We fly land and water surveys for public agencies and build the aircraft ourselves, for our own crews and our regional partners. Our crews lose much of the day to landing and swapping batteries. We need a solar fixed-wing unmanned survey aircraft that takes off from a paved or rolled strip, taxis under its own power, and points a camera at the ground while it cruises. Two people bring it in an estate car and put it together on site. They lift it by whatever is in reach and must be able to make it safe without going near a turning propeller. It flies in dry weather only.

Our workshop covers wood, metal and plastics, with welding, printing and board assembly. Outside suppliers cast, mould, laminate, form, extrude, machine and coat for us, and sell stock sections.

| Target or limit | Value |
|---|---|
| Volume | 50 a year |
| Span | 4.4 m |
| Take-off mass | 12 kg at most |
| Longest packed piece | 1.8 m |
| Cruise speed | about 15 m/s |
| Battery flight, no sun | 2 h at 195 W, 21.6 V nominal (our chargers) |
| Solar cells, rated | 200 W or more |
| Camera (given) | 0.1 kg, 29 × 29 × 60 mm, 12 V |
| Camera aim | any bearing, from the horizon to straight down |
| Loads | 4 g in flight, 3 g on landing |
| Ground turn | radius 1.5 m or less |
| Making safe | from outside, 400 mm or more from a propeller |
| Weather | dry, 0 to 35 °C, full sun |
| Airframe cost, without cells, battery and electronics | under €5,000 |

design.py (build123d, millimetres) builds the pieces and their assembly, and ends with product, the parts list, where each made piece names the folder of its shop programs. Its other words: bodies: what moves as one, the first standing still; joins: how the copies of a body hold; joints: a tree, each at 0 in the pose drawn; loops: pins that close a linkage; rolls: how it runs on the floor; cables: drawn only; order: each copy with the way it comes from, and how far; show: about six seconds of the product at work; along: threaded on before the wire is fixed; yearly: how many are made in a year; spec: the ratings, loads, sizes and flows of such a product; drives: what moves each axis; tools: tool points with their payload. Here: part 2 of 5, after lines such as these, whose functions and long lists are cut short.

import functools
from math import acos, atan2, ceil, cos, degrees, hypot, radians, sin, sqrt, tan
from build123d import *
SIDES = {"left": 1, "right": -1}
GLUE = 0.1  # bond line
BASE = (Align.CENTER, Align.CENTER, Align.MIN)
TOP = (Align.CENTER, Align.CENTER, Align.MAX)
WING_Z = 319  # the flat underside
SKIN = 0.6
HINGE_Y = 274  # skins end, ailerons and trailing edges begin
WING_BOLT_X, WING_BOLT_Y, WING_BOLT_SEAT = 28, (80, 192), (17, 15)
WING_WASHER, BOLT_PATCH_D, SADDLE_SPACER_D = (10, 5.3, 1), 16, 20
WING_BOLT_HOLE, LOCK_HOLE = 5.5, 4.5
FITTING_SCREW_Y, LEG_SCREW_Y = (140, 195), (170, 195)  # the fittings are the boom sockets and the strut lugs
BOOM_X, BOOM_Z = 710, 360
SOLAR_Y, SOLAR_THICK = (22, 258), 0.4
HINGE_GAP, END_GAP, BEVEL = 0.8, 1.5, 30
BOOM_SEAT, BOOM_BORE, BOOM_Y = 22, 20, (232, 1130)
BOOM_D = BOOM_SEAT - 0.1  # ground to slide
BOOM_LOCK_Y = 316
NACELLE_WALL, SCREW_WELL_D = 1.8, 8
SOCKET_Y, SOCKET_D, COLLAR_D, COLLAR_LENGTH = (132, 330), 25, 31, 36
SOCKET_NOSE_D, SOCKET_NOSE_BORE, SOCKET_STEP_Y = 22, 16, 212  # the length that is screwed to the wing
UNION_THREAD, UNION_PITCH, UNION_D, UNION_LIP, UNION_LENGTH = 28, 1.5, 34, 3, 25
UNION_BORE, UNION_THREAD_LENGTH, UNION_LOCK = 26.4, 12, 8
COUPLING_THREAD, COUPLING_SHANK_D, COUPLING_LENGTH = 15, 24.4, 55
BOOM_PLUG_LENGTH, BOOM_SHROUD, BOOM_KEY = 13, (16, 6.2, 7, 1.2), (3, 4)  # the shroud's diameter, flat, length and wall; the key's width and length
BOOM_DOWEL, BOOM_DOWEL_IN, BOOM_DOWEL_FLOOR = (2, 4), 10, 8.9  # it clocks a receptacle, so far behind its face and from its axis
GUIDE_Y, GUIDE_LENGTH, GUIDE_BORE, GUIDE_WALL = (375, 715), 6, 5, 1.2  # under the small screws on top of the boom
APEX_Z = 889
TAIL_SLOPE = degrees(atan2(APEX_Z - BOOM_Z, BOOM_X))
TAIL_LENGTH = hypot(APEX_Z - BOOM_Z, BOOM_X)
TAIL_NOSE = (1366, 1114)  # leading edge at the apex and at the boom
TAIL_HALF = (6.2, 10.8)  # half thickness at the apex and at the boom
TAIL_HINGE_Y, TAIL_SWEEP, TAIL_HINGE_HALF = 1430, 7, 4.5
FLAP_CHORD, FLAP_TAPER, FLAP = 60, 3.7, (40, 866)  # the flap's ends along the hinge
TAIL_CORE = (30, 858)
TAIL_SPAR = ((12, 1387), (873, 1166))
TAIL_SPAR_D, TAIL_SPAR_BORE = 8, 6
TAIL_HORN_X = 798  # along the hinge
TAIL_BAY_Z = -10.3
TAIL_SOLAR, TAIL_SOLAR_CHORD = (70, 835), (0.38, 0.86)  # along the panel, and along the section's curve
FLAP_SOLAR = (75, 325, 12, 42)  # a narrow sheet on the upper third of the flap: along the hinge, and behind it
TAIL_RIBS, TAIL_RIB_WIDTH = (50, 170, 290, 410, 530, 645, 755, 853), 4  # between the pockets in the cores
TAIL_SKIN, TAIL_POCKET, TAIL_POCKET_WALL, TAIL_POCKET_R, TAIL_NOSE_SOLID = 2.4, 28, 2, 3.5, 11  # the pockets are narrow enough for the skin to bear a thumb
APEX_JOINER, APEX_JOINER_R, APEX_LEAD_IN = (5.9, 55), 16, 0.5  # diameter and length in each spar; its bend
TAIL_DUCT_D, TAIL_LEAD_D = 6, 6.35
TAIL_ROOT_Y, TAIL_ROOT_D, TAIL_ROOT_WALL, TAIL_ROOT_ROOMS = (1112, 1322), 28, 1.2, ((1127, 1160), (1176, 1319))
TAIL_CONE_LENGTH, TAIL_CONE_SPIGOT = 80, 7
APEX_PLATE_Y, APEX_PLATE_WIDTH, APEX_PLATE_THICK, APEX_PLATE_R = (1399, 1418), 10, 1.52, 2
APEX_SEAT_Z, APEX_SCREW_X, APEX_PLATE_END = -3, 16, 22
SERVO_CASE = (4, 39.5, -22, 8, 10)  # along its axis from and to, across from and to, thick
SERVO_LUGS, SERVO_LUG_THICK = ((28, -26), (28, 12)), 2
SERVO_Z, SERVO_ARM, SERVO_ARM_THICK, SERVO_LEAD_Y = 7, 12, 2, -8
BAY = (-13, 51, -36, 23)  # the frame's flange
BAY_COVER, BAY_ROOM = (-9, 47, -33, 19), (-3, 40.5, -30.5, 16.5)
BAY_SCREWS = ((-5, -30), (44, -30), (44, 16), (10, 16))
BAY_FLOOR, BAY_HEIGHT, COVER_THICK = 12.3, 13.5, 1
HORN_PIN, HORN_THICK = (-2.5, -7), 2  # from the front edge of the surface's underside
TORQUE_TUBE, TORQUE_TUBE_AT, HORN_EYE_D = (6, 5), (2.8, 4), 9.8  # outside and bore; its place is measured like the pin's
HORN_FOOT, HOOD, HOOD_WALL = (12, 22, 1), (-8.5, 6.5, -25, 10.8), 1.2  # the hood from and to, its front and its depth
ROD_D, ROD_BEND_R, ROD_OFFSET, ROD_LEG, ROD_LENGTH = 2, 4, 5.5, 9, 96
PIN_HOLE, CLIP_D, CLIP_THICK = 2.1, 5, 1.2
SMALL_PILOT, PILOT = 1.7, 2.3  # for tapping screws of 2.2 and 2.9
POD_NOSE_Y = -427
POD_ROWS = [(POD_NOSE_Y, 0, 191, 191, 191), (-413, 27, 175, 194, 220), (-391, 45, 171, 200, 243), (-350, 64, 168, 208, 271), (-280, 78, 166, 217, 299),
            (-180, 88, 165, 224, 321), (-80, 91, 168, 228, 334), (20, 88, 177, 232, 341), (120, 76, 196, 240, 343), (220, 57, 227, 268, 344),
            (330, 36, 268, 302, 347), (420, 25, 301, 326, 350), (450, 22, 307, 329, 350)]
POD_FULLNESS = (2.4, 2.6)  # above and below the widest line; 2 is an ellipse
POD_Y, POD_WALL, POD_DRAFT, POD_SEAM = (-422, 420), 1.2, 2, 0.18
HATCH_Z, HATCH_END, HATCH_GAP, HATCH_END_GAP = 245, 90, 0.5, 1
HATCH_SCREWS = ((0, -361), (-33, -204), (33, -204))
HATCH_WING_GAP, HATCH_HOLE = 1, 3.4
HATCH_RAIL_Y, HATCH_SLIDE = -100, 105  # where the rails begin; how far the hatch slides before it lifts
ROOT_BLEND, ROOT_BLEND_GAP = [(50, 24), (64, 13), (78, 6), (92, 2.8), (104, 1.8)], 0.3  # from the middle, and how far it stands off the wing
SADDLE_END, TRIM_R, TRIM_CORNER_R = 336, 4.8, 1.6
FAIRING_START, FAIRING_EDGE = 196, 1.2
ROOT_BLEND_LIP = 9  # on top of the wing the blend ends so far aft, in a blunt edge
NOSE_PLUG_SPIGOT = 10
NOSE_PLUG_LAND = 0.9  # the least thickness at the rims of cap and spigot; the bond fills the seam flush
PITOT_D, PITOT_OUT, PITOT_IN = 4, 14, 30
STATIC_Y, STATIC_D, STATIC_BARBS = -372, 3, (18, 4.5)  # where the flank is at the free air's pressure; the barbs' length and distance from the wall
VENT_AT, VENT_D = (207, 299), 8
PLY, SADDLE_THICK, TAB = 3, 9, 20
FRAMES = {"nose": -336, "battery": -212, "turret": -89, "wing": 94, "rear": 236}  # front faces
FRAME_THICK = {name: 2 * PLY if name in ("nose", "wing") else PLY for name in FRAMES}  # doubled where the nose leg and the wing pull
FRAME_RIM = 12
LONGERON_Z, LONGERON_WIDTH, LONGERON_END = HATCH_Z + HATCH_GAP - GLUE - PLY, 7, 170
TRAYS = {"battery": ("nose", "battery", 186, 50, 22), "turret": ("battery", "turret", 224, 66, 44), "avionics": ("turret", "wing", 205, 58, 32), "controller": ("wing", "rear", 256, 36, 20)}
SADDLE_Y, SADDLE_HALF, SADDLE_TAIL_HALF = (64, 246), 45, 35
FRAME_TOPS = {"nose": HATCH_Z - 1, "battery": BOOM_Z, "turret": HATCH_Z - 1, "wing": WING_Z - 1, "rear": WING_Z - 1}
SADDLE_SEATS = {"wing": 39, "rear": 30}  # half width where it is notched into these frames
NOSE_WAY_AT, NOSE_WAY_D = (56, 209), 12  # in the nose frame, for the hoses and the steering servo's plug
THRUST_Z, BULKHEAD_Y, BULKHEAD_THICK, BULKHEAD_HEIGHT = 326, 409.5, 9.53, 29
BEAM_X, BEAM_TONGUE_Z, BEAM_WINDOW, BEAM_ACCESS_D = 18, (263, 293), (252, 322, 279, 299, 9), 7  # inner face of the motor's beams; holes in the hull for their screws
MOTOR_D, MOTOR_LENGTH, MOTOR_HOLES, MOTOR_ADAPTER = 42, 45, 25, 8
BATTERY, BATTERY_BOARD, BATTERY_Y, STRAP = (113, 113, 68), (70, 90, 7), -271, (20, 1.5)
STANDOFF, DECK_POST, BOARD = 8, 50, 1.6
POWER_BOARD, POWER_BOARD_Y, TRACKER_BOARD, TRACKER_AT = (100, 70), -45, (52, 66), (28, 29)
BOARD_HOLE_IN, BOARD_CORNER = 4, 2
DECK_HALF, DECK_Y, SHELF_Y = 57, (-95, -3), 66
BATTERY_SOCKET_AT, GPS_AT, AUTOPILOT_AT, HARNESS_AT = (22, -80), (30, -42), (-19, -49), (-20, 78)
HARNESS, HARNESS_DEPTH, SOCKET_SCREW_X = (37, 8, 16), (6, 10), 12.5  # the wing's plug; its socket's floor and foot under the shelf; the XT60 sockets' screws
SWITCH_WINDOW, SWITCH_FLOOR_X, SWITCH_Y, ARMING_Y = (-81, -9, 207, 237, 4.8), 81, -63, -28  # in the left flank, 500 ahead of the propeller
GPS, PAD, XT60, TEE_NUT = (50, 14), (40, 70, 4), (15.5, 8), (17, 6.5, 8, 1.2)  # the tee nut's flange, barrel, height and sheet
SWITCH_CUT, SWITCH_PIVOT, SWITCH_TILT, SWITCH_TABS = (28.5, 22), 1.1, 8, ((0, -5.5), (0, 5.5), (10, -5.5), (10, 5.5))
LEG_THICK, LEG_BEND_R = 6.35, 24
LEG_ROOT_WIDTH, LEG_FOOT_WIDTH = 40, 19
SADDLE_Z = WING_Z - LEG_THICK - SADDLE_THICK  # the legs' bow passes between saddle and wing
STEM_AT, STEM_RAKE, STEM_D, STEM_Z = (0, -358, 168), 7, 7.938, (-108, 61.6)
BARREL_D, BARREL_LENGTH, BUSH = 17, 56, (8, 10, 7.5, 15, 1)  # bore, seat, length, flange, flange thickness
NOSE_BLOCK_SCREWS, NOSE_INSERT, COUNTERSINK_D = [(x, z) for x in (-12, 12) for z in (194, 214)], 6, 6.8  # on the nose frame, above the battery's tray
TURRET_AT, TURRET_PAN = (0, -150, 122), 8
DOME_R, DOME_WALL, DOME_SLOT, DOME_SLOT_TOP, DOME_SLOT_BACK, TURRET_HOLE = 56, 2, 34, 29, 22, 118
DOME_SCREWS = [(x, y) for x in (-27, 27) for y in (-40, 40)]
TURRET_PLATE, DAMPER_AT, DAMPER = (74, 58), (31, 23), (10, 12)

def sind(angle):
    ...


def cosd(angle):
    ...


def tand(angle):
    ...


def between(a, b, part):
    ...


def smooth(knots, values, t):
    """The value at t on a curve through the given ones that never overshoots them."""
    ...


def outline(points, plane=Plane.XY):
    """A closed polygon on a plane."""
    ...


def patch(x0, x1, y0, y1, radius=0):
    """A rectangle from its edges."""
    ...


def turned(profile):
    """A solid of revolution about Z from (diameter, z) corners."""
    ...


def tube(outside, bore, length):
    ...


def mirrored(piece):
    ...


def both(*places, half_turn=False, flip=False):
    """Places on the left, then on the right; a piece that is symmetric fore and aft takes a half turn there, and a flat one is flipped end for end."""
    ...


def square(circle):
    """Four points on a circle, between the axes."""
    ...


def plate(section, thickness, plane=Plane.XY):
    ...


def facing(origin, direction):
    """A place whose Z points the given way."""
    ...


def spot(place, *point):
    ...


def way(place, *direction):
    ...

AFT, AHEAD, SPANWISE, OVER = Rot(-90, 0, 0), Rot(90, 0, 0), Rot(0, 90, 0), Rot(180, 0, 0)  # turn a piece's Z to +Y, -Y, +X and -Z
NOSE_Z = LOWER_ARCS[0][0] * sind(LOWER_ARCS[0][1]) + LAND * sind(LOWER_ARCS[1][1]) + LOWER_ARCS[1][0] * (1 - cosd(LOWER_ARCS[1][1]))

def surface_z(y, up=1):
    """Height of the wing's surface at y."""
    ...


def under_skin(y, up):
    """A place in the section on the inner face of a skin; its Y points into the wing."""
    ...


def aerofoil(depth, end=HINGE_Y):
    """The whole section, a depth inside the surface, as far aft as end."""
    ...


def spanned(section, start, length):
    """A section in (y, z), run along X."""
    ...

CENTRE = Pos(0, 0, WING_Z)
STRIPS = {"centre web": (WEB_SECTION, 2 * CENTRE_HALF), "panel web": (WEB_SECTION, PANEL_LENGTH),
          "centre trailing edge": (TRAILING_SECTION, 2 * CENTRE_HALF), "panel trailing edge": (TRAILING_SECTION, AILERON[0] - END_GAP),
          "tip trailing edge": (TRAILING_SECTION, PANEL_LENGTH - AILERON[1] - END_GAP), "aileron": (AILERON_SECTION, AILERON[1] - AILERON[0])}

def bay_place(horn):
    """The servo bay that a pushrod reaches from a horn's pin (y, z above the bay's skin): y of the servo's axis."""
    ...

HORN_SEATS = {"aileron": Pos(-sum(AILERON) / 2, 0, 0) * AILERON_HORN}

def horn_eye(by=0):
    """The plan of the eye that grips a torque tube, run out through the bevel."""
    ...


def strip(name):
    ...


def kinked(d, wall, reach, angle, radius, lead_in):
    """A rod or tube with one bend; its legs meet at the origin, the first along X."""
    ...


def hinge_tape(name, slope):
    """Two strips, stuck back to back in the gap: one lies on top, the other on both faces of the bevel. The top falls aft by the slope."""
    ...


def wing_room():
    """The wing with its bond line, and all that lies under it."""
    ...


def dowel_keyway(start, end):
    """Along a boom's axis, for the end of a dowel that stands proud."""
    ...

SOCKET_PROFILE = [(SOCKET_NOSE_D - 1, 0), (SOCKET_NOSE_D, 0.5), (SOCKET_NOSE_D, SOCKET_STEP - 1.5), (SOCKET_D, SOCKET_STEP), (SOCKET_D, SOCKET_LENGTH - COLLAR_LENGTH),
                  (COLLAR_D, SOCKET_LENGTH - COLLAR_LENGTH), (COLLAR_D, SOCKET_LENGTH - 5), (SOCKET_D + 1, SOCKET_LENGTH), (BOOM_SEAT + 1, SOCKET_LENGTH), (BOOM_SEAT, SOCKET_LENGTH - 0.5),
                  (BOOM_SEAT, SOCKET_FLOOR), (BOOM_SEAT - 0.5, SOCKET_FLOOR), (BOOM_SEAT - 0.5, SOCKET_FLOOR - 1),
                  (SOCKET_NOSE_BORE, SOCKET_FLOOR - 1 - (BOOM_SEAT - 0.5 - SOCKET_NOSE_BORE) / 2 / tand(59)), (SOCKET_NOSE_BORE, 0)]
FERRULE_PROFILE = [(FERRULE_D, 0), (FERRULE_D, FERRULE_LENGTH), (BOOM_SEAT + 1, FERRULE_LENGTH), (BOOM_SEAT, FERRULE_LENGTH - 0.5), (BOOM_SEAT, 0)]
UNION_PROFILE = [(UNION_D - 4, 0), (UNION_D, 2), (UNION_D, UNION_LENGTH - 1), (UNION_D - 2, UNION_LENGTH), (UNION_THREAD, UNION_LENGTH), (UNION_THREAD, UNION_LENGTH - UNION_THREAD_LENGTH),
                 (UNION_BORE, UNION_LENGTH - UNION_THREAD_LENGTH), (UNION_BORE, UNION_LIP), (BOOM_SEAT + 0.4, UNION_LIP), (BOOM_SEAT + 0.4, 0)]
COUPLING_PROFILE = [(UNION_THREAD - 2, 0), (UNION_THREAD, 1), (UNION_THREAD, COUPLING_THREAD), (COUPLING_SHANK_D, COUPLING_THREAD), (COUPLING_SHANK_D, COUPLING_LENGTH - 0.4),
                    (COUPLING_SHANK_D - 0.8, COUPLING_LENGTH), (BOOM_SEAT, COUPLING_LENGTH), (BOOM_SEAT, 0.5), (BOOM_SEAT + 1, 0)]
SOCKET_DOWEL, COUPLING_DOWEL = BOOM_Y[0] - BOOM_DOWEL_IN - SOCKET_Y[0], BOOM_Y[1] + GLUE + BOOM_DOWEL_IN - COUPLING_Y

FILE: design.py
def make_boom_socket():  # two screws hold its nose down on the hardpoint; an M4 screw in the collar enters a hole in the boom
    with BuildPart() as socket:
        add(turned(SOCKET_PROFILE))
        with Locations(*[Pos(0, SOCKET_NOSE_BORE / 2, y - SOCKET_Y[0]) * AHEAD for y in FITTING_SCREW_Y]):
            Cylinder(SCREW_WELL_D / 2, SOCKET_D, align=BASE, mode=Mode.SUBTRACT)
            Cylinder(4.5 / 2, SOCKET_D, align=TOP, mode=Mode.SUBTRACT)
        with Locations(Pos(0, 0, BOOM_LOCK_Y - SOCKET_Y[0]) * AHEAD):
            Cylinder(4 / 2, COLLAR_D, align=BASE, mode=Mode.SUBTRACT)
        with Locations(Pos(0, 0, SOCKET_DOWEL) * AHEAD):
            Cylinder((BOOM_DOWEL[0] + GLUE) / 2, COLLAR_D, align=BASE, mode=Mode.SUBTRACT)
    return socket.part


def make_boom():  # notched at both ends for the keys of its plugs
    length = BOOM_Y[1] - BOOM_Y[0]
    with BuildPart() as boom:
        add(tube(BOOM_D, BOOM_BORE, length))
        for y, d in ((BOOM_LOCK_Y, 4.2), *[(y, 2.4) for y in GUIDE_Y]):
            with Locations(Pos(0, 0, y - BOOM_Y[0]) * AHEAD):
                Cylinder(d / 2, BOOM_D, align=BASE, mode=Mode.SUBTRACT)
        with Locations((0, -BOOM_D / 2, 0), (0, -BOOM_D / 2, length)):
            Box(BOOM_KEY[0] + GLUE, 4, 2 * (BOOM_KEY[1] + GLUE), mode=Mode.SUBTRACT)
    return boom.part


def make_cable_guide():  # holds the tail's cable off the boom's wall
    r = BOOM_BORE / 2 - GLUE
    with BuildPart() as guide:
        with BuildSketch():
            Circle(r)
            Circle(r - GUIDE_WALL, mode=Mode.SUBTRACT)
            add(patch(-2.5, 2.5, GUIDE_WALL / 2 - r, 0))
            Circle(GUIDE_BORE / 2 + GUIDE_WALL)
            Circle(GUIDE_BORE / 2, mode=Mode.SUBTRACT)
        extrude(amount=GUIDE_LENGTH / 2, both=True)
        chamfer(guide.edges().filter_by(GeomType.CIRCLE).group_by(SortBy.RADIUS)[-1], 0.3)
        with Locations(AHEAD):
            Cylinder(SMALL_PILOT / 2, r, align=BASE, mode=Mode.SUBTRACT)
    return guide.part


def make_ferrule():  # the union nut pulls on it
    return turned(FERRULE_PROFILE)


def make_union_nut():  # knurled, M28 x 1.5; an M3 set screw locks it on the ferrule
    with BuildPart() as nut:
        add(turned(UNION_PROFILE))
        with Locations(Pos(0, 0, UNION_LOCK) * AFT):
            Cylinder(3 / 2, UNION_D, align=BASE, mode=Mode.SUBTRACT)
    return nut.part


def make_tail_coupling():  # M28 x 1.5; one dowel clocks it in the tail's root, and the receptacle in it
    with BuildPart() as coupling:
        add(turned(COUPLING_PROFILE))
        with Locations(Pos(0, 0, COUPLING_DOWEL) * AHEAD):
            Cylinder((BOOM_DOWEL[0] + GLUE) / 2, UNION_D, align=BASE, mode=Mode.SUBTRACT)
    return coupling.part


def flatted(d, flat):
    """A circle with a flat, so far toward -Y."""
    with BuildSketch() as shape:
        Circle(d / 2)
        add(patch(-d, d, -d, -flat), mode=Mode.SUBTRACT)
    return shape.sketch


def shroud(by):
    return flatted(BOOM_SHROUD[0] + 2 * by, BOOM_SHROUD[1] + by)


def boom_poles(d):
    with BuildSketch() as poles:
        with PolarLocations(4, 5, start_angle=-30, angular_range=300):
            Circle(d / 2)
    return poles.sketch


def make_boom_plug():  # its flatted shroud finds the receptacle before the five pins do; the face lies on Z = 0
    *_, length, wall = BOOM_SHROUD
    with BuildPart() as plug:
        extrude(shroud(0), -length)
        chamfer(plug.edges().group_by(Axis.Z)[0], 0.7)
        extrude(shroud(-wall), -length, mode=Mode.SUBTRACT)
        extrude(boom_poles(2), 2 - length)
        Cylinder(BOOM_BORE / 2 - GLUE, BOOM_PLUG_LENGTH, align=BASE)
        extrude(patch(-BOOM_KEY[0] / 2, BOOM_KEY[0] / 2, 0.2 - BOOM_D / 2, 0), BOOM_KEY[1])
    return plug.part


def make_boom_receptacle():
    *_, length, wall = BOOM_SHROUD
    with BuildPart() as receptacle:
        Cylinder(BOOM_SEAT / 2 - GLUE, BOOM_PLUG_LENGTH, align=BASE)
        extrude(shroud(0.3), length + 0.5, mode=Mode.SUBTRACT)
        extrude(shroud(-wall - 0.3), length + 0.5)
        extrude(boom_poles(2.4), length, mode=Mode.SUBTRACT)
        with Locations(Pos(0, -BOOM_DOWEL_FLOOR, BOOM_DOWEL_IN) * AHEAD):
            Cylinder((BOOM_DOWEL[0] + GLUE) / 2, BOOM_DOWEL[1], align=BASE, mode=Mode.SUBTRACT)
    return receptacle.part


def make_boom_dowel():
    d, length = BOOM_DOWEL
    return turned([(0, 0), (d - 0.4, 0), (d, 0.2), (d, length - 0.2), (d - 0.4, length), (0, length)])


# ================================================================ tail
TAIL = Pos(0, 0, APEX_Z) * Rot(0, TAIL_SLOPE, 0)
TAIL_HINGE = Pos(0, TAIL_HINGE_Y, 0) * Rot(0, 0, -TAIL_SWEEP)  # X along the hinge


def tail_poles(x):
    """The Bezier curve of half a section of the fixed part, as (y, z)."""
    nose, half = (between(*pair, x / TAIL_LENGTH) for pair in (TAIL_NOSE, TAIL_HALF))
    chord = TAIL_HINGE_Y - x * tand(TAIL_SWEEP) - nose
    return [(nose, 0), (nose, 0.8 * half), (nose + 0.25 * chord, 1.35 * half), (nose + 0.6 * chord, TAIL_HINGE_HALF + 0.4 * chord * tand(FLAP_TAPER)), (nose + chord, TAIL_HINGE_HALF)]


def tail_body(start, end, faces):
    """The fixed part between two stations; faces: 1 the outer half, -1 the inner half."""
    sections = []
    for x in (start, end):
        curves = [[(x, y, face * z) for y, z in tail_poles(x)] for face in faces]
        with BuildLine() as line:
            for poles in curves:
                Bezier(*poles)
            if len(curves) > 1:
                Line(curves[0][-1], curves[1][-1])
            else:
                Polyline(curves[0][-1], (*curves[0][-1][:2], 0), curves[0][0])
        sections.append(line.wire())
    return Solid.make_loft(sections, ruled=True)


FLAP_SECTION = [(HINGE_GAP, TAIL_HINGE_HALF), (FLAP_CHORD, TAIL_HINGE_HALF - FLAP_CHORD * tand(FLAP_TAPER)), (FLAP_CHORD, FLAP_CHORD * tand(FLAP_TAPER) - TAIL_HINGE_HALF),
                (HINGE_GAP + 5.5, 6.3 * tand(FLAP_TAPER) - TAIL_HINGE_HALF)]
STRIPS["tail flap"] = (FLAP_SECTION, FLAP[1] - FLAP[0])
FLAP_HORN = Pos(TAIL_HORN_X, *FLAP_SECTION[3]) * Rot(FLAP_TAPER, 0, 0) * Pos(0, 0, -GLUE)
HORN_SEATS["tail flap"] = Pos(-sum(FLAP) / 2, 0, 0) * FLAP_HORN
TAIL_BAY = TAIL_HINGE * Pos(TAIL_HORN_X, bay_place((spot(FLAP_HORN, 0, *HORN_PIN).Y, spot(FLAP_HORN, 0, *HORN_PIN).Z - TAIL_BAY_Z)), TAIL_BAY_Z)
TAIL_SPAR_PLACE = facing((*TAIL_SPAR[0], 0), Vector(*TAIL_SPAR[1]) - Vector(*TAIL_SPAR[0]))
TAIL_SPAR_LENGTH = (Vector(*TAIL_SPAR[1]) - Vector(*TAIL_SPAR[0])).length
TAIL_SOLAR_LEAD = tuple(spot(TAIL_BAY, BAY[1] - 4, SERVO_LEAD_Y - 10, 0))[:2]
BAY_POCKET = (BAY[0] - 0.2, BAY[1] + 0.2, BAY[2] - 0.2, BAY[3] + 0.2, 4.2)
TAIL_DUCT = (tuple(spot(TAIL_BAY, BAY[1] - 8, SERVO_LEAD_Y, 0))[:2], (TAIL_CORE[1] + 10, spot(TAIL_BAY, BAY[1] - 8, SERVO_LEAD_Y, 0).Y))


def tail_half(x, y):
    """Half of the thickness at a point."""
    curve = Edge.make_bezier(*tail_poles(x))
    return min((curve @ (k / 100) for k in range(101)), key=lambda p: abs(p.X - y)).Y


@functools.cache
def tail_pockets():
    """As many rows as it takes ahead of the spar and behind it, each pocket with its depth from the joint face."""
    (x0, y0), (x1, y1) = TAIL_SPAR
    spar = lambda x, by: between(y0, y1, (x - x0) / (x1 - x0)) + by * (TAIL_SPAR_D / 2 + TAIL_POCKET_WALL)
    behind_bay, pockets, gap = spot(TAIL_BAY, BAY_POCKET[0], BAY_POCKET[3], 0).Y + TAIL_RIB_WIDTH, [], TAIL_POCKET_WALL / 2
    for near, far in zip(TAIL_RIBS, TAIL_RIBS[1:]):
        ends = (near + TAIL_RIB_WIDTH / 2, far - TAIL_RIB_WIDTH / 2)
        ahead = [(tail_poles(x)[0][0] + TAIL_NOSE_SOLID, spar(x, -1)) for x in ends]
        behind = [(behind_bay if far == TAIL_RIBS[-1] else spar(x, 1), tail_poles(x)[-1][0] - TAIL_RIB_WIDTH) for x in ends]
        for field in (ahead, behind)[near == TAIL_RIBS[0]:]:
            rows = ceil(max(rear - front for front, rear in field) / (TAIL_POCKET + TAIL_POCKET_WALL))
            for row in range(rows):
                corners = [(ends[end], between(*field[end], (row + edge) / rows) + gap * (1 - 2 * edge)) for end, edge in ((0, 0), (1, 0), (1, 1), (0, 1))]
                with BuildSketch() as pocket:
                    add(outline(corners))
                    fillet(pocket.vertices(), TAIL_POCKET_R)
                pockets.append((pocket.sketch, round(min(tail_half(*corner) for corner in corners) - TAIL_SKIN, 1)))
    return pockets


def tail_core(face):
    """Half of a panel; the halves are bonded round the spar."""
    with BuildPart() as core:
        add(tail_body(*TAIL_CORE, [face]))
        with Locations(TAIL_SPAR_PLACE):
            Cylinder(TAIL_SPAR_D / 2 + GLUE, TAIL_SPAR_LENGTH, align=BASE, mode=Mode.SUBTRACT)
        with BuildSketch(Plane(TAIL_BAY).offset(BAY_HEIGHT + GLUE)):
            add(patch(*BAY_POCKET))
        extrude(amount=-2 * BAY_HEIGHT, mode=Mode.SUBTRACT)
        with BuildSketch():
            SlotCenterPoint(tuple((a + b) / 2 for a, b in zip(*TAIL_DUCT)), TAIL_DUCT[1], 6.35)
        extrude(amount=TAIL_DUCT_D / 2, both=True, mode=Mode.SUBTRACT)
        for pocket, depth in tail_pockets():
            extrude(pocket, depth, both=True, mode=Mode.SUBTRACT)
        if face > 0:
            with Locations(TAIL_SOLAR_LEAD):
                Hole(TAIL_LEAD_D / 2)
    return core.part


def make_left_outer_tail_core():
    return tail_core(1)


def make_left_inner_tail_core():
    return tail_core(-1)


def make_right_outer_tail_core():
    return mirrored(tail_core(1))


def make_right_inner_tail_core():
    return mirrored(tail_core(-1))


def make_tail_flap():  # the left one
    return strip("tail flap")


def make_right_tail_flap():
    return mirrored(make_tail_flap())


def make_flap_tube():
    return tube(*TORQUE_TUBE, STRIPS["tail flap"][1])


def make_flap_solar_sheet():
    near, far, front, rear = FLAP_SOLAR
    return plate(patch((near - far) / 2, (far - near) / 2, front, rear), SOLAR_THICK)


def make_flap_tape():
    return hinge_tape("tail flap", FLAP_TAPER)


def make_tail_spar():
    return tube(TAIL_SPAR_D, TAIL_SPAR_BORE, TAIL_SPAR_LENGTH)


def make_left_tail_solar_sheet():
    sections = []
    for x in TAIL_SOLAR:
        under, over = (Edge.make_bezier(*[(x, y, z + lift) for y, z in tail_poles(x)]).trim(*TAIL_SOLAR_CHORD) for lift in (GLUE, GLUE + SOLAR_THICK))
        sections.append(Wire([under, Edge.make_line(under @ 1, over @ 1), over, Edge.make_line(over @ 0, under @ 0)]))
    with BuildPart() as sheet:
        add(Solid.make_loft(sections, ruled=True))
    return sheet.part


def make_right_tail_solar_sheet():
    return mirrored(make_left_tail_solar_sheet())


def tail_root_room(front, rear):
    """The section of a hollow in the root's stub."""
    points = [(y, tail_half(TAIL_CORE[1], y) - TAIL_ROOT_WALL) for y in (between(front, rear, k / 6) for k in range(7))]
    return outline([*points, *[(y, -z) for y, z in points[::-1]]])


def make_left_tail_root():  # joins the panel to the boom's coupling
    length = TAIL_ROOT_Y[1] - TAIL_ROOT_Y[0]
    seat, bore = COUPLING_LENGTH - COUPLING_THREAD, TAIL_ROOT_D - 2 * TAIL_ROOT_WALL
    room = TAIL_ROOT_ROOMS[1][0] - TAIL_ROOT_Y[0]
    axis = Pos(TAIL_LENGTH, TAIL_ROOT_Y[0], 0) * AFT
    with BuildPart() as root:
        add(tail_body(TAIL_CORE[1] + GLUE, TAIL_LENGTH, [1, -1]))
        with Locations(axis):
            Cylinder(TAIL_ROOT_D / 2, length, align=BASE)
            add(turned([(0, 0), (COUPLING_SHANK_D + 2 * GLUE, 0), (COUPLING_SHANK_D + 2 * GLUE, seat + 0.5), (19, seat + 0.5), (19, room), (bore, room), (bore, length), (TAIL_ROOT_D + 0.4, length),
                        (TAIL_ROOT_D + 0.4, length + 5), (0, length + 5)]), mode=Mode.SUBTRACT)
        for ends, reach in zip(TAIL_ROOT_ROOMS, (TAIL_LENGTH - TAIL_ROOT_D / 2, TAIL_LENGTH)):
            add(spanned(tail_root_room(*ends), TAIL_CORE[1], reach - TAIL_CORE[1]), mode=Mode.SUBTRACT)
        add(axis * Rot(0, 0, -TAIL_SLOPE) * dowel_keyway(0, seat), mode=Mode.SUBTRACT)
        with Locations(TAIL_SPAR_PLACE):
            Cylinder(TAIL_SPAR_D / 2 + GLUE, TAIL_SPAR_LENGTH + GLUE, align=BASE, mode=Mode.SUBTRACT)
    return root.part


def make_right_tail_root():
    return mirrored(make_left_tail_root())


def make_tail_cone():
    r, wall = TAIL_ROOT_D / 2, 1.2
    spigot = r - TAIL_ROOT_WALL - GLUE
    with BuildPart() as cone:
        with BuildSketch(Plane.XZ):
            with BuildLine():
                Bezier((r, 0), (r, 0.5 * TAIL_CONE_LENGTH), (0.4 * r, TAIL_CONE_LENGTH), (0, TAIL_CONE_LENGTH))
                Line((0, TAIL_CONE_LENGTH), (0, TAIL_CONE_LENGTH - 4))
                Bezier((0, TAIL_CONE_LENGTH - 4), (0.3 * r, TAIL_CONE_LENGTH - 4), (r - wall, 0.5 * TAIL_CONE_LENGTH), (r - wall, 3))
                Polyline((r - wall, 3), (spigot - wall, 1), (spigot - wall, -TAIL_CONE_SPIGOT), (spigot - 0.4, -TAIL_CONE_SPIGOT), (spigot, 0.6 - TAIL_CONE_SPIGOT), (spigot, 0), (r, 0))
            make_face()
        revolve(axis=Axis.Z)
    return cone.part


TAIL_SPAR_WAY = way(TAIL * TAIL_SPAR_PLACE, 0, 0, 1)
APEX_RISE = Vector(TAIL_SPAR_WAY.X, -TAIL_SPAR_WAY.Y, -TAIL_SPAR_WAY.Z)  # up the right spar
APEX_BEND = APEX_RISE.get_angle(TAIL_SPAR_WAY)
APEX_KINK = Location(Plane(Axis(TAIL * TAIL_SPAR_PLACE).intersect(Plane.YZ), x_dir=APEX_RISE, z_dir=APEX_RISE.cross(TAIL_SPAR_WAY).cross(APEX_RISE)))


def make_apex_joiner():  # carries the bending from spar to spar; bonded in the left one
    return kinked(APEX_JOINER[0], 0, APEX_JOINER[1], APEX_BEND, APEX_JOINER_R, APEX_LEAD_IN)


def make_left_apex_rib():  # mitred against its twin, with seats underneath for the plates that keep them together
    with BuildPart() as rib:
        add(tail_body(-8, TAIL_CORE[0] - GLUE, [1, -1]))
        split(bisect_by=Plane((GLUE, 0, 0), z_dir=(cosd(TAIL_SLOPE), 0, sind(TAIL_SLOPE))))
        with Locations(TAIL_SPAR_PLACE):
            Hole(TAIL_SPAR_D / 2 + GLUE)
        add(TAIL.inverse() * APEX_KINK * kinked(APEX_JOINER[0] + 0.6, 0, APEX_JOINER[1], APEX_BEND, APEX_JOINER_R, APEX_LEAD_IN), mode=Mode.SUBTRACT)
        with Locations(*[(0, y, APEX_SEAT_Z) for y in APEX_PLATE_Y]):
            Box(2 * APEX_PLATE_END + 6, APEX_PLATE_WIDTH + 0.6, 10, align=TOP, mode=Mode.SUBTRACT)
            with Locations((APEX_SCREW_X, 0)):
                Cylinder(SMALL_PILOT / 2, 6, align=BASE, mode=Mode.SUBTRACT)
    return rib.part


def make_right_apex_rib():
    return mirrored(make_left_apex_rib())


def band(corners, radius, thickness):
    """The section of a bent strip, from its middle line and its inner bend radius."""
    with BuildSketch() as section:
        with BuildLine():
            FilletPolyline(*corners, radius=radius + thickness / 2)
        trace(line_width=thickness)
    return section.sketch


APEX_TILT = Rot(0, TAIL_SLOPE, 0)
APEX_SCREW = APEX_TILT * Pos(APEX_SCREW_X, 0, APEX_SEAT_Z - APEX_PLATE_THICK) * OVER


def make_apex_plate():
    middle = APEX_SEAT_Z - APEX_PLATE_THICK / 2
    x, _, z = spot(APEX_TILT, APEX_PLATE_END, 0, middle)
    with BuildPart() as strap:
        add(plate(band([(-x, z), (0, middle / cosd(TAIL_SLOPE)), (x, z)], APEX_PLATE_R, APEX_PLATE_THICK), APEX_PLATE_WIDTH, Plane.XZ.offset(-APEX_PLATE_WIDTH / 2)))
        with Locations(*both(APEX_SCREW)):
            Cylinder(2.5 / 2, 2 * APEX_PLATE_THICK, mode=Mode.SUBTRACT)
    return strap.part


# ================================================================ control linkage
SERVO = Location(Plane((0, 0, SERVO_Z), x_dir=(0, 0, 1), z_dir=(-1, 0, 0)))  # in its bay; the servo's Z is its axis
SERVO_OUTPUT = SERVO * Rot(0, 0, 90)
SERVO_PIN = (0, 0, SERVO_Z - SERVO_ARM)
SERVO_LUG_Z = SERVO_Z + SERVO_LUG_THICK / 2


def make_servo_case():
    near, far, front, back, thick = SERVO_CASE
    with BuildPart() as case:
        with BuildSketch(Plane.YZ):
            add(patch(front, back, -far, -near, 1.5))
        extrude(amount=thick / 2, both=True)
        with BuildSketch(Plane.YZ):
            with Locations(*[(y, -x) for x, y in SERVO_LUGS]):
                RectangleRounded(8.2, 8, 1)
                Circle(2.4 / 2, mode=Mode.SUBTRACT)
        extrude(amount=SERVO_LUG_THICK / 2, both=True)
        with Locations((0, 0, -near)):
            Cylinder(5.1 / 2, 6, align=TOP, mode=Mode.SUBTRACT)
    return case.part


def servo_output(arm):
    """A splined shaft with its arm along Y."""
    with BuildPart() as output:
        with BuildSketch():
            with Locations((0, arm)):
                Circle(2.8)
            Circle(3.8)
            add(outline([(-3.8, 0), (3.8, 0), (2.8, arm), (-2.8, arm)]))
            with Locations((0, arm)):
                Circle(PIN_HOLE / 2, mode=Mode.SUBTRACT)
        extrude(amount=SERVO_ARM_THICK / 2, both=True)
        Cylinder(3.8, SERVO_CASE[0] - 0.1, align=TOP)
        Cylinder(5 / 2, SERVO_CASE[0] + 5.9, align=TOP)
    return output.part


def make_servo_output():
    return servo_output(SERVO_ARM)


def grown(rectangle, by, radius):
    x0, x1, y0, y1 = rectangle
    return patch(x0 - by, x1 + by, y0 - by, y1 + by, radius)


def make_left_servo_frame():  # bonded behind the skin; the servo and its cover are screwed to it
    with BuildPart() as frame:
        add(plate(grown(BAY, 0, 4), 1.8, Plane.XY.offset(SKIN + GLUE)))
        with BuildSketch(Plane.XY.offset(COVER_THICK)):
            add(grown(BAY_ROOM, 1.5, 2))
        extrude(amount=BAY_HEIGHT - COVER_THICK)
        with Locations(*[(x, y, COVER_THICK) for x, y in BAY_SCREWS]):
            Cylinder(5.6 / 2, 7, align=BASE)
        extrude(grown(BAY_COVER, 0.3, 3.3), COVER_THICK, mode=Mode.SUBTRACT)
        extrude(grown(BAY_ROOM, 0, 0.5), BAY_FLOOR, mode=Mode.SUBTRACT)
        with Locations(*[(x, y, SERVO_LUG_Z) for x, y in SERVO_LUGS]):
            Cylinder(7.4 / 2, BAY_HEIGHT - SERVO_LUG_Z, align=BASE)
        with Locations(*BAY_SCREWS, *SERVO_LUGS):
            Cylinder(SMALL_PILOT / 2, BAY_HEIGHT, align=BASE, mode=Mode.SUBTRACT)
        with Locations((BAY_ROOM[1], SERVO_LEAD_Y, BAY_HEIGHT)):  # the lead leaves here
            Box(10, 8, 13, mode=Mode.SUBTRACT)
    return frame.part


def make_right_servo_frame():
    return mirrored(make_left_servo_frame())


def hood(wall):
    (x0, x1, front, depth), top = HOOD, COVER_THICK if wall else 0
    with BuildPart() as blister:
        with BuildSketch(Plane.YZ.offset(x0 + wall)):
            with BuildLine():
                Bezier((front + 2.5 * wall, top), (front + 7 + wall, wall - depth), (-10, wall - depth), (0, wall - depth))
                Polyline((0, wall - depth), (BAY_COVER[3], wall - depth), (BAY_COVER[3], top), (front + 2.5 * wall, top))
            make_face()
        extrude(amount=x1 - x0 - 2 * wall)
        fillet(blister.edges().filter_by(Axis.Y).group_by(Axis.Z)[0], 2.4 - wall)
    return blister.part


def make_left_servo_cover():  # its hood fairs the arm and the pushrod
    with BuildPart() as cover:
        add(plate(grown(BAY_COVER, 0, 3), COVER_THICK))
        add(hood(0))
        add(hood(HOOD_WALL), mode=Mode.SUBTRACT)
        with Locations(*BAY_SCREWS):
            Hole(2.4 / 2)
    return cover.part


def make_right_servo_cover():
    return mirrored(make_left_servo_cover())


def make_horn():  # its eye is threaded on the torque tube and potted with resin
    wide, long, thick = HORN_FOOT
    (y, z), (u, v), r = HORN_PIN, TORQUE_TUBE_AT, HORN_EYE_D / 2
    with BuildPart() as horn:
        extrude(horn_eye(), 2 * v)
        add(spanned(outline([(0, 0), (u + 2 * r, 0), (u + 2 * r, 2 * v - 2 * r * tand(2 * FLAP_TAPER)), (u, 2 * v), (3 * GLUE - 2 * v * tand(BEVEL), 2 * v)]), -wide, 2 * wide), mode=Mode.INTERSECT)
        with Locations(Pos(0, u, v) * SPANWISE):
            Hole((TORQUE_TUBE[0] + GLUE) / 2)
        add(plate(patch(-wide / 2, wide / 2, 0, long, 2), thick, Plane.XY.offset(-thick)))
        with BuildSketch(Plane.YZ):
            add(outline([(0, 0), (y - 2.8, z + 1), (y + 1.3, z - 2.7), (long - 2, -thick), (long - 2, 0)]))
            with Locations(HORN_PIN):
                Circle(3)
                Circle(PIN_HOLE / 2, mode=Mode.SUBTRACT)
        extrude(amount=HORN_THICK / 2, both=True)
    return horn.part


def link(length, leg):
    """A wire with both ends bent down along -Z."""
    with BuildPart() as rod:
        with BuildLine(Plane.XZ) as path:
            FilletPolyline((-length / 2, -leg), (-length / 2, 0), (length / 2, 0), (length / 2, -leg), radius=ROD_BEND_R)
        with BuildSketch(Plane((-length / 2, 0, -leg))):
            Circle(ROD_D / 2)
        sweep(path=path.wire())
    return rod.part


def make_pushrod():
    return link(ROD_LENGTH, ROD_LEG)


def make_rod_clip():
    return turned([(ROD_D, 0), (CLIP_D, 0), (CLIP_D, 0.3), (ROD_D + 0.6, CLIP_THICK), (ROD_D, CLIP_THICK)])


# ================================================================ pod: ventilated, for fair weather, and not sealed; its pieces are built in place
def egg(y, half, keel, widest, top, fullness=POD_FULLNESS, lean=0):
    """Half of a section from the keel to the top, as a curve; lean is its draft at both ends."""
    points = []
    for k in range(17):
        angle = 180 * k / 16 - 90
        n, high = (fullness[0], top - widest) if angle > 0 else (fullness[1], widest - keel)
        r = (abs(cosd(angle)) ** n + abs(sind(angle)) ** n) ** (-1 / n)
        x = half * r * cosd(angle) if 0 < k < 16 else 0
        points.append(Vector(x, y, widest + r * sind(angle) * high * (1 - tand(lean) * x / high)))
    ends = [Vector(cosd(lean), 0, sind(lean)) * (points[1] - points[0]).length, Vector(-cosd(lean), 0, sind(lean)) * (points[-1] - points[-2]).length]
    return Edge.make_spline(points, ends, parameters=list(range(17)), scale=False)


def egg_face(row, fullness=POD_FULLNESS):
    half = egg(*row, fullness)
    return Face(Wire([half, half.mirror(Plane.YZ)]))


def pod_row(y, wall=0):
    """Half width, keel, widest line and top at y; with a wall, of the room inside."""
    knots = [sqrt(r[0] - POD_NOSE_Y) for r in POD_ROWS]
    size = lambda k, at: smooth(knots, [r[k] for r in POD_ROWS], sqrt(max(at - POD_NOSE_Y, 0)))
    inside = lambda k, out: out * min(out * size(k, y + wall * sind(a)) - wall * cosd(a) for a in range(-85, 90, 5))
    return y, inside(1, 1), inside(2, -1), size(3, y), inside(4, 1)


def pod_stations(start, end, count=48):
    """Closer together toward the nose."""
    return [POD_NOSE_Y + between(sqrt(start - POD_NOSE_Y), sqrt(end - POD_NOSE_Y), k / count) ** 2 for k in range(count + 1)]


def pod_half_width(y, z, wall=0):
    _, half, keel, widest, top = pod_row(y, wall)
    n, part = (POD_FULLNESS[0], (z - widest) / (top - widest)) if z > widest else (POD_FULLNESS[1], (widest - z) / (widest - keel))
    return half * max(1 - part ** n, 0) ** (1 / n)


def pod_top(x, y):
    """A place on the outside of the hatch, with Z square to it."""
    def point(x, y):
        _, half, _, widest, top = pod_row(y)
        return Vector(x, y, widest + (top - widest) * (1 - abs(x / half) ** POD_FULLNESS[0]) ** (1 / POD_FULLNESS[0]))
    return facing(point(x, y), (point(x + 1, y) - point(x - 1, y)).cross(point(x, y + 1) - point(x, y - 1)))


def pod_flank(y):
    """A place on the widest line of the hull's left side, with Z square to it and X aft."""
    point = lambda at: Vector(pod_row(at)[1], at, pod_row(y)[3])
    aft = point(y + 1) - point(y - 1)
    return Location(Plane(point(y), x_dir=aft, z_dir=(aft.Y, -aft.X, 0)))


@functools.cache
def pod_body(start, end, wall=0, count=30):
    return Solid.make_loft([egg_face(pod_row(y, wall)).outer_wire() for y in pod_stations(start, end, count)])


def pod_side(wall=0, skirt=0):
    """The left half of the pod before trimming, with draft at its seam; a skirt carries it on past the seam."""
    wires = []
    for y in pod_stations(POD_Y[0] - 1.5, POD_Y[1] + 12):
        curve = egg(*pod_row(y, wall), lean=POD_DRAFT)
        a, b = curve @ 0, curve @ 1
        corners = [b, *([b + Vector(-skirt, 0, skirt * tand(POD_DRAFT)), a + Vector(-skirt, 0, -skirt * tand(POD_DRAFT))] if skirt else []), a]
        wires.append(Wire([curve, *(Edge.make_line(p, q) for p, q in zip(corners, corners[1:]))]))
    return Solid.make_loft(wires)


SEAT_Z = WING_Z - HATCH_GAP
BOW_NOTCH = [sum(LEG_SCREW_Y) / 2 + end * (LEG_ROOT_WIDTH / 2 + TRIM_R) for end in (-1, 1)]  # its open ends let the cooling air out
POD_OPENING = [(POD_NOSE_Y, HATCH_Z), (HATCH_END + HATCH_END_GAP, HATCH_Z), (HATCH_END + HATCH_END_GAP, SEAT_Z), (BOW_NOTCH[0], SEAT_Z), *[(y, SEAT_Z - LEG_THICK) for y in BOW_NOTCH], (BOW_NOTCH[1], SEAT_Z),
               (SADDLE_END, SEAT_Z), (SADDLE_END, BOOM_Z), (POD_NOSE_Y, BOOM_Z)]
STEM_HOLE_D = BARREL_D + 4
STATIC_PORT = pod_flank(STATIC_Y)
BEAM_SCREWS = [(BULKHEAD_Y + BULKHEAD_THICK / 2, THRUST_Z + z) for x, z in square(MOTOR_HOLES) if x > 0]
FLANK_HOLES = [(*VENT_AT, VENT_D), *[(y, z, BEAM_ACCESS_D) for y, z in BEAM_SCREWS]]


def pod_opening():
    """The hatch's opening, the wing's seat and the notch for the legs' bow, seen from the side."""
    with BuildSketch() as opening:
        add(outline(POD_OPENING))
        for corner, radius in ((POD_OPENING[1], TRIM_CORNER_R), *[(POD_OPENING[k], TRIM_R) for k in (4, 5, 7)]):
            fillet(opening.vertices().sort_by_distance(corner)[0], radius)
    return opening.sketch


@functools.cache
def pod_half():
    with BuildPart() as shell:
        add(pod_side(0, 1))
        split(bisect_by=Plane.YZ.offset(POD_SEAM / 2))
        split(bisect_by=Plane.XZ.offset(-POD_Y[0]), keep=Keep.BOTTOM)
        split(bisect_by=Plane.XZ.offset(-POD_Y[1]))
        add(pod_side(POD_WALL, 2), mode=Mode.SUBTRACT)
        add(spanned(pod_opening(), -1, 120), mode=Mode.SUBTRACT)
        for at, d in ((TURRET_AT, TURRET_HOLE), (STEM_AT, STEM_HOLE_D)):
            with Locations((0, at[1], 0)):
                Cylinder(d / 2, HATCH_Z - 30, align=BASE, mode=Mode.SUBTRACT)
        for y, z, d in FLANK_HOLES:
            with Locations(Pos(0, y, z) * SPANWISE):
                Cylinder(d / 2, 120, align=BASE, mode=Mode.SUBTRACT)
        with Locations(STATIC_PORT):
            Cylinder(STATIC_D / 2 + GLUE, 10, mode=Mode.SUBTRACT)
    return shell.part

def make_left_pod_half():
    with BuildPart() as shell:
        add(pod_half())
        add(spanned(patch(*SWITCH_WINDOW), 0, 120), mode=Mode.SUBTRACT)
    return shell.part


def make_right_pod_half():
    return mirrored(pod_half())


def hatch_notch():
    """Seen from above: where the wing passes through the hatch."""
    tongue = [(pod_half_width(y, WING_Z + surface_z(y) + HATCH_WING_GAP, POD_WALL), y) for y in (16, 10)]
    cheek = [(pod_half_width(y, WING_Z + surface_z(y, -1) - HATCH_WING_GAP), y) for y in (12, 30, 60, HATCH_END + 10)]
    left = [*tongue, (tongue[1][0] + 11, 1.5), (cheek[0][0] - 9, -2), (cheek[0][0] - 2, 3), *cheek]
    points = [*[(-x, y) for x, y in left[::-1]], (0, 19), *left]
    with BuildSketch() as notch:
        with BuildLine():
            Spline(*points)
            Line(points[0], points[-1])
        make_face()
    return notch.sketch


def hatch_body(wall=0):
    return pod_body(POD_Y[0] + 10, HATCH_END + 30, wall)


HATCH_SEATS = [pod_top(x, y) for x, y in HATCH_SCREWS]


def make_hatch():  # slides on from the front, its cheeks under the wing
    with BuildPart() as hatch:
        add(hatch_body())
        split(bisect_by=Plane.XZ.offset(-HATCH_END))
        add(hatch_body(POD_WALL), mode=Mode.SUBTRACT)
        split(bisect_by=Plane.XY.offset(HATCH_Z + HATCH_GAP))
        extrude(hatch_notch(), BOOM_Z, dir=(0, 0, 1), mode=Mode.SUBTRACT)
        with Locations(*HATCH_SEATS):
            Cylinder(HATCH_HOLE / 2, 10, mode=Mode.SUBTRACT)
    return hatch.part


def hatch_rail_section():
    """Along the inside of the hatch's rim; its tongue enters the wing frame."""
    edge = lambda y: pod_half_width(y, HATCH_Z + HATCH_GAP + PLY, POD_WALL + 1.5 * GLUE)
    stations, end = [between(HATCH_RAIL_Y, HATCH_END, k / 8) for k in range(9)], FRAMES["wing"] + FRAME_THICK["wing"]
    with BuildSketch() as rail:
        with BuildLine():
            outer, inner = (Spline(*[(edge(y) - inset, y) for y in stations]) for inset in (0, LONGERON_WIDTH))
            Line(outer @ 0, inner @ 0)
            Polyline(outer @ 1, *[(edge(end) - inset, end - back) for inset, back in ((0, 2), (1.5, 0), (LONGERON_WIDTH - 1.5, 0), (LONGERON_WIDTH - GLUE, 2))], inner @ 1)
        make_face()
    return rail.sketch


def make_hatch_rail():  # seats the hatch on the longeron and holds its rear end down
    return plate(hatch_rail_section(), PLY, Plane.XY.offset(-PLY / 2))


@functools.cache
def make_left_root_fairing():  # blends the hatch into the wing's leading edge and underside
    sections = []
    lip, under_lip = (spot(under_skin(ROOT_BLEND_LIP, 1), 0, -out, 0) for out in (GLUE + SKIN + ROOT_BLEND_GAP + FAIRING_EDGE, 0))
    for x, off in ROOT_BLEND:
        points = [(HATCH_END - 1, -FAIRING_EDGE - ROOT_BLEND_GAP), (HATCH_END - 22, -0.4 - 0.7 * off), (45, -off), (24, -off), (10, 1.1 - 0.9 * off), (1 - off, 3.2 - 0.6 * off), (-1.3 * off, NOSE_Z - 0.1 * off),
                  (2.5 - 0.7 * off, 13 + 0.3 * off), (lip.X, lip.Y)]
        with BuildLine() as line:
            curve = Spline(*[(x, y, WING_Z + z) for y, z in points])
            Polyline(curve @ 0, curve @ 0 + Vector(0, 0, NOSE_Z), (x, under_lip.X, WING_Z + under_lip.Y), curve @ 1)
        sections.append(Face(line.wire()))
    with BuildPart() as fairing:
        loft(sections)
        add(CENTRE * spanned(aerofoil(-ROOT_BLEND_GAP), 0, 200), mode=Mode.SUBTRACT)
        add(pod_body(-60, HATCH_END + 10, 0, 6).moved(Pos(2 * GLUE, 0, 2 * GLUE)), mode=Mode.SUBTRACT)
    return fairing.part


def make_right_root_fairing():
    return mirrored(make_left_root_fairing())


def make_nose_plug():  # closes the halves' point and holds the pitot tube
    with BuildPart() as plug:
        add(pod_body(POD_NOSE_Y + 0.2, POD_Y[0] - GLUE - NOSE_PLUG_LAND, 0, 5))
        extrude(plug.faces().sort_by(Axis.Y)[-1], NOSE_PLUG_LAND, dir=(0, 1, 0))
        spigot = [Wire([half, half.mirror(Plane.YZ)]) for y in pod_stations(POD_Y[0] - NOSE_PLUG_LAND, POD_Y[0] + NOSE_PLUG_SPIGOT, 4) for half in [egg(*pod_row(y, POD_WALL + 0.15), lean=POD_DRAFT)]]
        add(Solid.make_loft(spigot))
        extrude(plug.faces().sort_by(Axis.Y)[-1], NOSE_PLUG_LAND, dir=(0, 1, 0))
        with Locations(Pos(0, POD_NOSE_Y, POD_ROWS[0][3]) * AFT):
            Cylinder(PITOT_D / 2 + GLUE, PITOT_IN, align=BASE, mode=Mode.SUBTRACT)
    return plug.part


def make_pitot_tube():
    return turned([(1.6, 0), (PITOT_D, 3), (PITOT_D, PITOT_OUT + PITOT_IN), (1.6, PITOT_OUT + PITOT_IN)])


def make_static_port():  # flush with the hull, with a barb fore and aft
    length, inside = STATIC_BARBS
    seat = -POD_WALL - 2 * GLUE
    with BuildPart() as port:
        add(turned([(0, 0), (STATIC_D, 0), (STATIC_D, seat), (7, seat), (7, seat - 1), (4.5, seat - 1), (4.5, -inside - 2), (0, -inside - 2)]))
        with Locations(Pos(0, 0, -inside) * SPANWISE):
            Cylinder(2.4 / 2, length)
            Hole(1.4 / 2)
        Cylinder(1 / 2, inside, align=TOP, mode=Mode.SUBTRACT)
    return port.part


def make_rear_fairing():  # the pod's back, bonded on top of the wing
    left = [(pod_half_width(y, WING_Z + surface_z(y) + FAIRING_EDGE) + out, y) for y, out in ((FAIRING_START + 6, 0), (FAIRING_START + 18, 0), (FAIRING_START + 40, 0), (HINGE_Y, 3), (SADDLE_END + 5, 15))]
    with BuildSketch() as plan:
        with BuildLine():
            edge = Spline(*[(-x, y) for x, y in left[::-1]], (0, FAIRING_START), *left)
            Line(edge @ 0, edge @ 1)
        make_face()
    with BuildPart() as fairing:
        add(pod_body(FAIRING_START - 10, SADDLE_END, 0, 6))
        add(pod_body(FAIRING_START + 44, SADDLE_END + 2, 1.6, 6), mode=Mode.SUBTRACT)
        add(spanned(offset(pod_opening(), -HATCH_GAP, mode=Mode.PRIVATE), -60, 120), mode=Mode.INTERSECT)
        extrude(plan.sketch, BOOM_Z, dir=(0, 0, 1), mode=Mode.INTERSECT)
        add(wing_room(), mode=Mode.SUBTRACT)
    return fairing.part


def pod_section(y, wall, lean=POD_DRAFT):
    """A section of the pod in (x, z), a wall inside its surface."""
    half = Plane.XZ.to_local_coords(egg(0, *pod_row(y, wall)[1:], lean=lean))
    return Face(Wire([half, half.mirror(Plane.YZ)]))


def hull_section(y, thickness, gap=0.08):
    """What fits the hull's inside over this thickness."""
    return pod_section(min((y, y + thickness), key=lambda at: pod_row(at)[4] - pod_row(at)[2]), POD_WALL + gap)


def longeron_x(y):
    """The hull's inside, with its draft, at the longeron's height."""
    _, half, _, widest, top = pod_row(y, POD_WALL)
    drafted = 1 - tand(POD_DRAFT) * half / (top - widest)
    return min(pod_half_width(y, widest + (z - widest) / drafted, POD_WALL + GLUE) for z in (LONGERON_Z, LONGERON_Z + PLY))


def longeron_section():
    stations = [between(FRAMES["nose"], LONGERON_END, k / 20) for k in range(21)]
    with BuildSketch() as strip:
        with BuildLine():
            outer, inner = (Spline(*[(longeron_x(y) - inset, y) for y in stations]) for inset in (0, LONGERON_WIDTH))
            Line(outer @ 0, inner @ 0)
            Line(outer @ 1, inner @ 1)
        make_face()
    return strip.sketch


def make_longeron():  # stiffens the hull's rim along the hatch
    return plate(longeron_section(), PLY, Plane.XY.offset(-PLY / 2))


def frame_section(name):
    y, top, thick = FRAMES[name], FRAME_TOPS[name], FRAME_THICK[name]
    trays, notched = [tray for tray in TRAYS.values() if name in tray[:2]], SIDES.values() if y < LONGERON_END else []
    with BuildSketch() as windows:
        add(pod_section(y, FRAME_RIM, 0))
        for tray in trays:
            add(patch(-100, 100, tray[2] - 7, tray[2] + PLY + 6), mode=Mode.SUBTRACT)
        if name in SADDLE_SEATS:
            add(patch(-100, 100, SADDLE_Z - FRAME_RIM, BOOM_Z), mode=Mode.SUBTRACT)
        for side in notched:
            with Locations((side * (longeron_x(y) + 2), LONGERON_Z + PLY / 2)):
                Circle(LONGERON_WIDTH + 10, mode=Mode.SUBTRACT)
    with BuildSketch() as frame:
        add(hull_section(y, thick))
        add(patch(-100, 100, top, BOOM_Z + 1), mode=Mode.SUBTRACT)
        if name in SADDLE_SEATS:
            add(patch(-SADDLE_SEATS[name] - GLUE, SADDLE_SEATS[name] + GLUE, SADDLE_Z, BOOM_Z), mode=Mode.SUBTRACT)
            with Locations(*[(side * (BEAM_X + PLY / 2), sum(BEAM_TONGUE_Z) / 2) for side in SIDES.values()]):
                Rectangle(PLY + 2 * GLUE, BEAM_TONGUE_Z[1] - BEAM_TONGUE_Z[0] + 2 * GLUE, mode=Mode.SUBTRACT)
        for side in notched:  # the wing frame's notch takes the hatch rail's tongue too
            with Locations((side * (min(longeron_x(y), longeron_x(y + thick)) + 10 - LONGERON_WIDTH - GLUE), LONGERON_Z - GLUE)):
                Rectangle(20, (PLY + 2 * GLUE) * (2 if name == "wing" else 1), align=(Align.CENTER, Align.MIN), mode=Mode.SUBTRACT)
        if name == "nose":
            with Locations(*[(side * NOSE_WAY_AT[0], NOSE_WAY_AT[1]) for side in SIDES.values()]):
                Circle(NOSE_WAY_D / 2, mode=Mode.SUBTRACT)
        else:
            add([window for window in windows.faces() if window.area > 600], mode=Mode.SUBTRACT)
        for _, _, z, _, x in trays:
            with Locations((x, z + PLY / 2), (-x, z + PLY / 2)):
                Rectangle(TAB + 2 * GLUE, PLY + 2 * GLUE, mode=Mode.SUBTRACT)
    return frame.sketch


def frame(name):
    return plate(frame_section(name), PLY, Plane.XZ.offset(-PLY))


def make_nose_frame():  # countersunk, so that the battery meets no screw head
    with BuildPart() as sheet:
        add(frame("nose"))
        with Locations(*[Pos(x, PLY, z) * AFT for x, z in NOSE_BLOCK_SCREWS]):
            CounterSinkHole(3.2 / 2, COUNTERSINK_D / 2, counter_sink_angle=90)
    return sheet.part


def make_battery_frame():
    return frame("battery")


def make_turret_frame():
    return frame("turret")


def make_wing_frame():
    return frame("wing")


def make_rear_frame():
    return frame("rear")


def board_holes(size, x=0, y=0):
    return [(x + i * (size[0] / 2 - BOARD_HOLE_IN), y + j * (size[1] / 2 - BOARD_HOLE_IN)) for j in (-1, 1) for i in (1, -1)]


TRACKERS = [(side * TRACKER_AT[0], TRACKER_AT[1]) for side in SIDES.values()]
STANDOFFS = board_holes(POWER_BOARD, 0, POWER_BOARD_Y) + [hole for at in TRACKERS for hole in board_holes(TRACKER_BOARD, *at)]
DECK_POSTS = STANDOFFS[:4]
DAMPERS = [(i * DAMPER_AT[0], j * DAMPER_AT[1]) for i in (1, -1) for j in (1, -1)]
DOME_ACCESS = [tuple(spot(Pos(TURRET_AT) * Rot(0, 0, TURRET_PAN), x, y, 0))[:2] for x, y in DOME_SCREWS]  # a driver reaches the dome's screws from the hatch
# Holes and windows in the trays: x, y, wide, long
TRAY_HOLES = {"battery": [(x, BATTERY_Y + y, 50, 24) for x in (0,) for y in (-30, 30)],
              "turret": [(0, TURRET_AT[1], 36, 36), *[(x, TURRET_AT[1] + y, 3.4, 3.4) for x, y in DAMPERS], *[(*at, 9, 9) for at in DOME_ACCESS]],
              "avionics": [(0, POWER_BOARD_Y, 70, 44), *[(*at, 28, 40) for at in TRACKERS], *[(*at, 3.4, 3.4) for at in STANDOFFS]], "controller": [(0, 210, 36, 26)]}


def tray_section(name):
    front, back, _, half, x = TRAYS[name]
    y0, y1, end = FRAMES[front] + FRAME_THICK[front] + GLUE, FRAMES[back] - GLUE, min(half, x + TAB / 2 + 3)
    left = [(end, y0), (half, y0 + 10), (half, y1 - 10), (end, y1)]
    with BuildSketch() as tray:
        add(outline([*left, *[(-u, v) for u, v in left[::-1]]]))
        for side in SIDES.values():
            add(patch(side * x - TAB / 2, side * x + TAB / 2, y0 - FRAME_THICK[front], y1 + FRAME_THICK[back]))
        for u, v, wide, long in TRAY_HOLES[name]:
            with Locations((u, v)):
                Circle(wide / 2, mode=Mode.SUBTRACT) if wide == long else RectangleRounded(wide, long, 8, mode=Mode.SUBTRACT)
    return tray.sketch


def make_battery_tray():
    return plate(tray_section("battery"), PLY)


def make_turret_tray():
    return plate(tray_section("turret"), PLY)


def make_avionics_tray():
    return plate(tray_section("avionics"), PLY)


def make_controller_tray():
    return plate(tray_section("controller"), PLY)


WING_BOLTS = [(side * WING_BOLT_X, y) for side in SIDES.values() for y in WING_BOLT_Y]


def saddle_section():
    left = [(SADDLE_HALF, SADDLE_Y[0]), (SADDLE_HALF, WING_BOLT_Y[1]), (SADDLE_TAIL_HALF, SADDLE_Y[1])]
    with BuildSketch() as saddle:
        add(outline([*left, *[(-x, y) for x, y in left[::-1]]]))
        fillet(saddle.vertices(), 6)
        add(patch(-30, 30, FRAMES["wing"] + 12, WING_BOLT_Y[1] - 18, 10), mode=Mode.SUBTRACT)  # the wing's leads come down here
        with Locations(*WING_BOLTS):
            Circle(TEE_NUT[1] / 2, mode=Mode.SUBTRACT)
        for name, half in SADDLE_SEATS.items():
            with Locations(*[(side * (half + 10), FRAMES[name] + FRAME_THICK[name] / 2) for side in SIDES.values()]):
                Rectangle(20, FRAME_THICK[name] + 2 * GLUE, mode=Mode.SUBTRACT)
    return saddle.sketch


def make_saddle():  # the wing is bolted to it
    return plate(saddle_section(), SADDLE_THICK)


SADDLE_SPACER_PROFILE = [(SADDLE_SPACER_D, 0), (SADDLE_SPACER_D, LEG_THICK), (WING_BOLT_HOLE, LEG_THICK), (WING_BOLT_HOLE, 0)]


def make_saddle_spacer():  # does for the front wing bolts what the legs' bow does for the rear ones
    return turned(SADDLE_SPACER_PROFILE)


DECK_Z = TRAYS["avionics"][2] + PLY + STANDOFF + BOARD + DECK_POST


def socket_cutout():
    """For an XT60 socket that is screwed on from behind."""
    with BuildSketch() as cutout:
        add(xt60(0.3))
        with Locations((SOCKET_SCREW_X, 0), (-SOCKET_SCREW_X, 0)):
            Circle(3.4 / 2)
    return cutout.sketch


def deck_section():
    with BuildSketch() as deck:
        add(patch(-DECK_HALF, DECK_HALF, *DECK_Y, 6))
        with Locations(*DECK_POSTS):
            Circle(3.4 / 2, mode=Mode.SUBTRACT)
        with Locations(BATTERY_SOCKET_AT):
            add(socket_cutout(), mode=Mode.SUBTRACT)
    return deck.sketch


def make_deck():
    return plate(deck_section(), PLY)


SHELF_TOP = LONGERON_Z - GLUE


def shelf_section():
    left = [(longeron_x(y) - 0.5, y) for y in (SHELF_Y, FRAMES["wing"] - GLUE)]
    with BuildSketch() as shelf:
        add(outline([*left, *[(-x, y) for x, y in left[::-1]]]))
        with Locations(HARNESS_AT):
            Rectangle(HARNESS[0] + 3 + 2 * GLUE, HARNESS[1] + 3 + 2 * GLUE, mode=Mode.SUBTRACT)
    return shelf.sketch


def make_harness_shelf():  # under the longerons; holds the socket for the wing's leads
    return plate(shelf_section(), PLY)


SWITCH, ARMING = (Plane.YZ.offset(SWITCH_FLOOR_X).location * Pos(y, sum(SWITCH_WINDOW[2:4]) / 2) for y in (SWITCH_Y, ARMING_Y))


def make_switch_panel():  # a well in the hull: the arming plug and the array switch are worked with the hatch shut
    *window, r = SWITCH_WINDOW
    around = lambda by, start: spanned(grown(window, by, r + by), start, 20)
    with BuildPart() as rim:
        add(around(-2 * GLUE, SWITCH_FLOOR_X))
        add(pod_side(), mode=Mode.INTERSECT)
    with BuildPart() as panel:
        add(around(3, SWITCH_FLOOR_X - PLY))
        add(pod_side(POD_WALL + GLUE), mode=Mode.INTERSECT)
        add(rim.part)
        add(around(-1.3, SWITCH_FLOOR_X), mode=Mode.SUBTRACT)
        with Locations(SWITCH):
            Box(*SWITCH_CUT, PLY, align=TOP, mode=Mode.SUBTRACT)
        extrude(ARMING * socket_cutout(), PLY, dir=(-1, 0, 0), mode=Mode.SUBTRACT)
    return panel.part
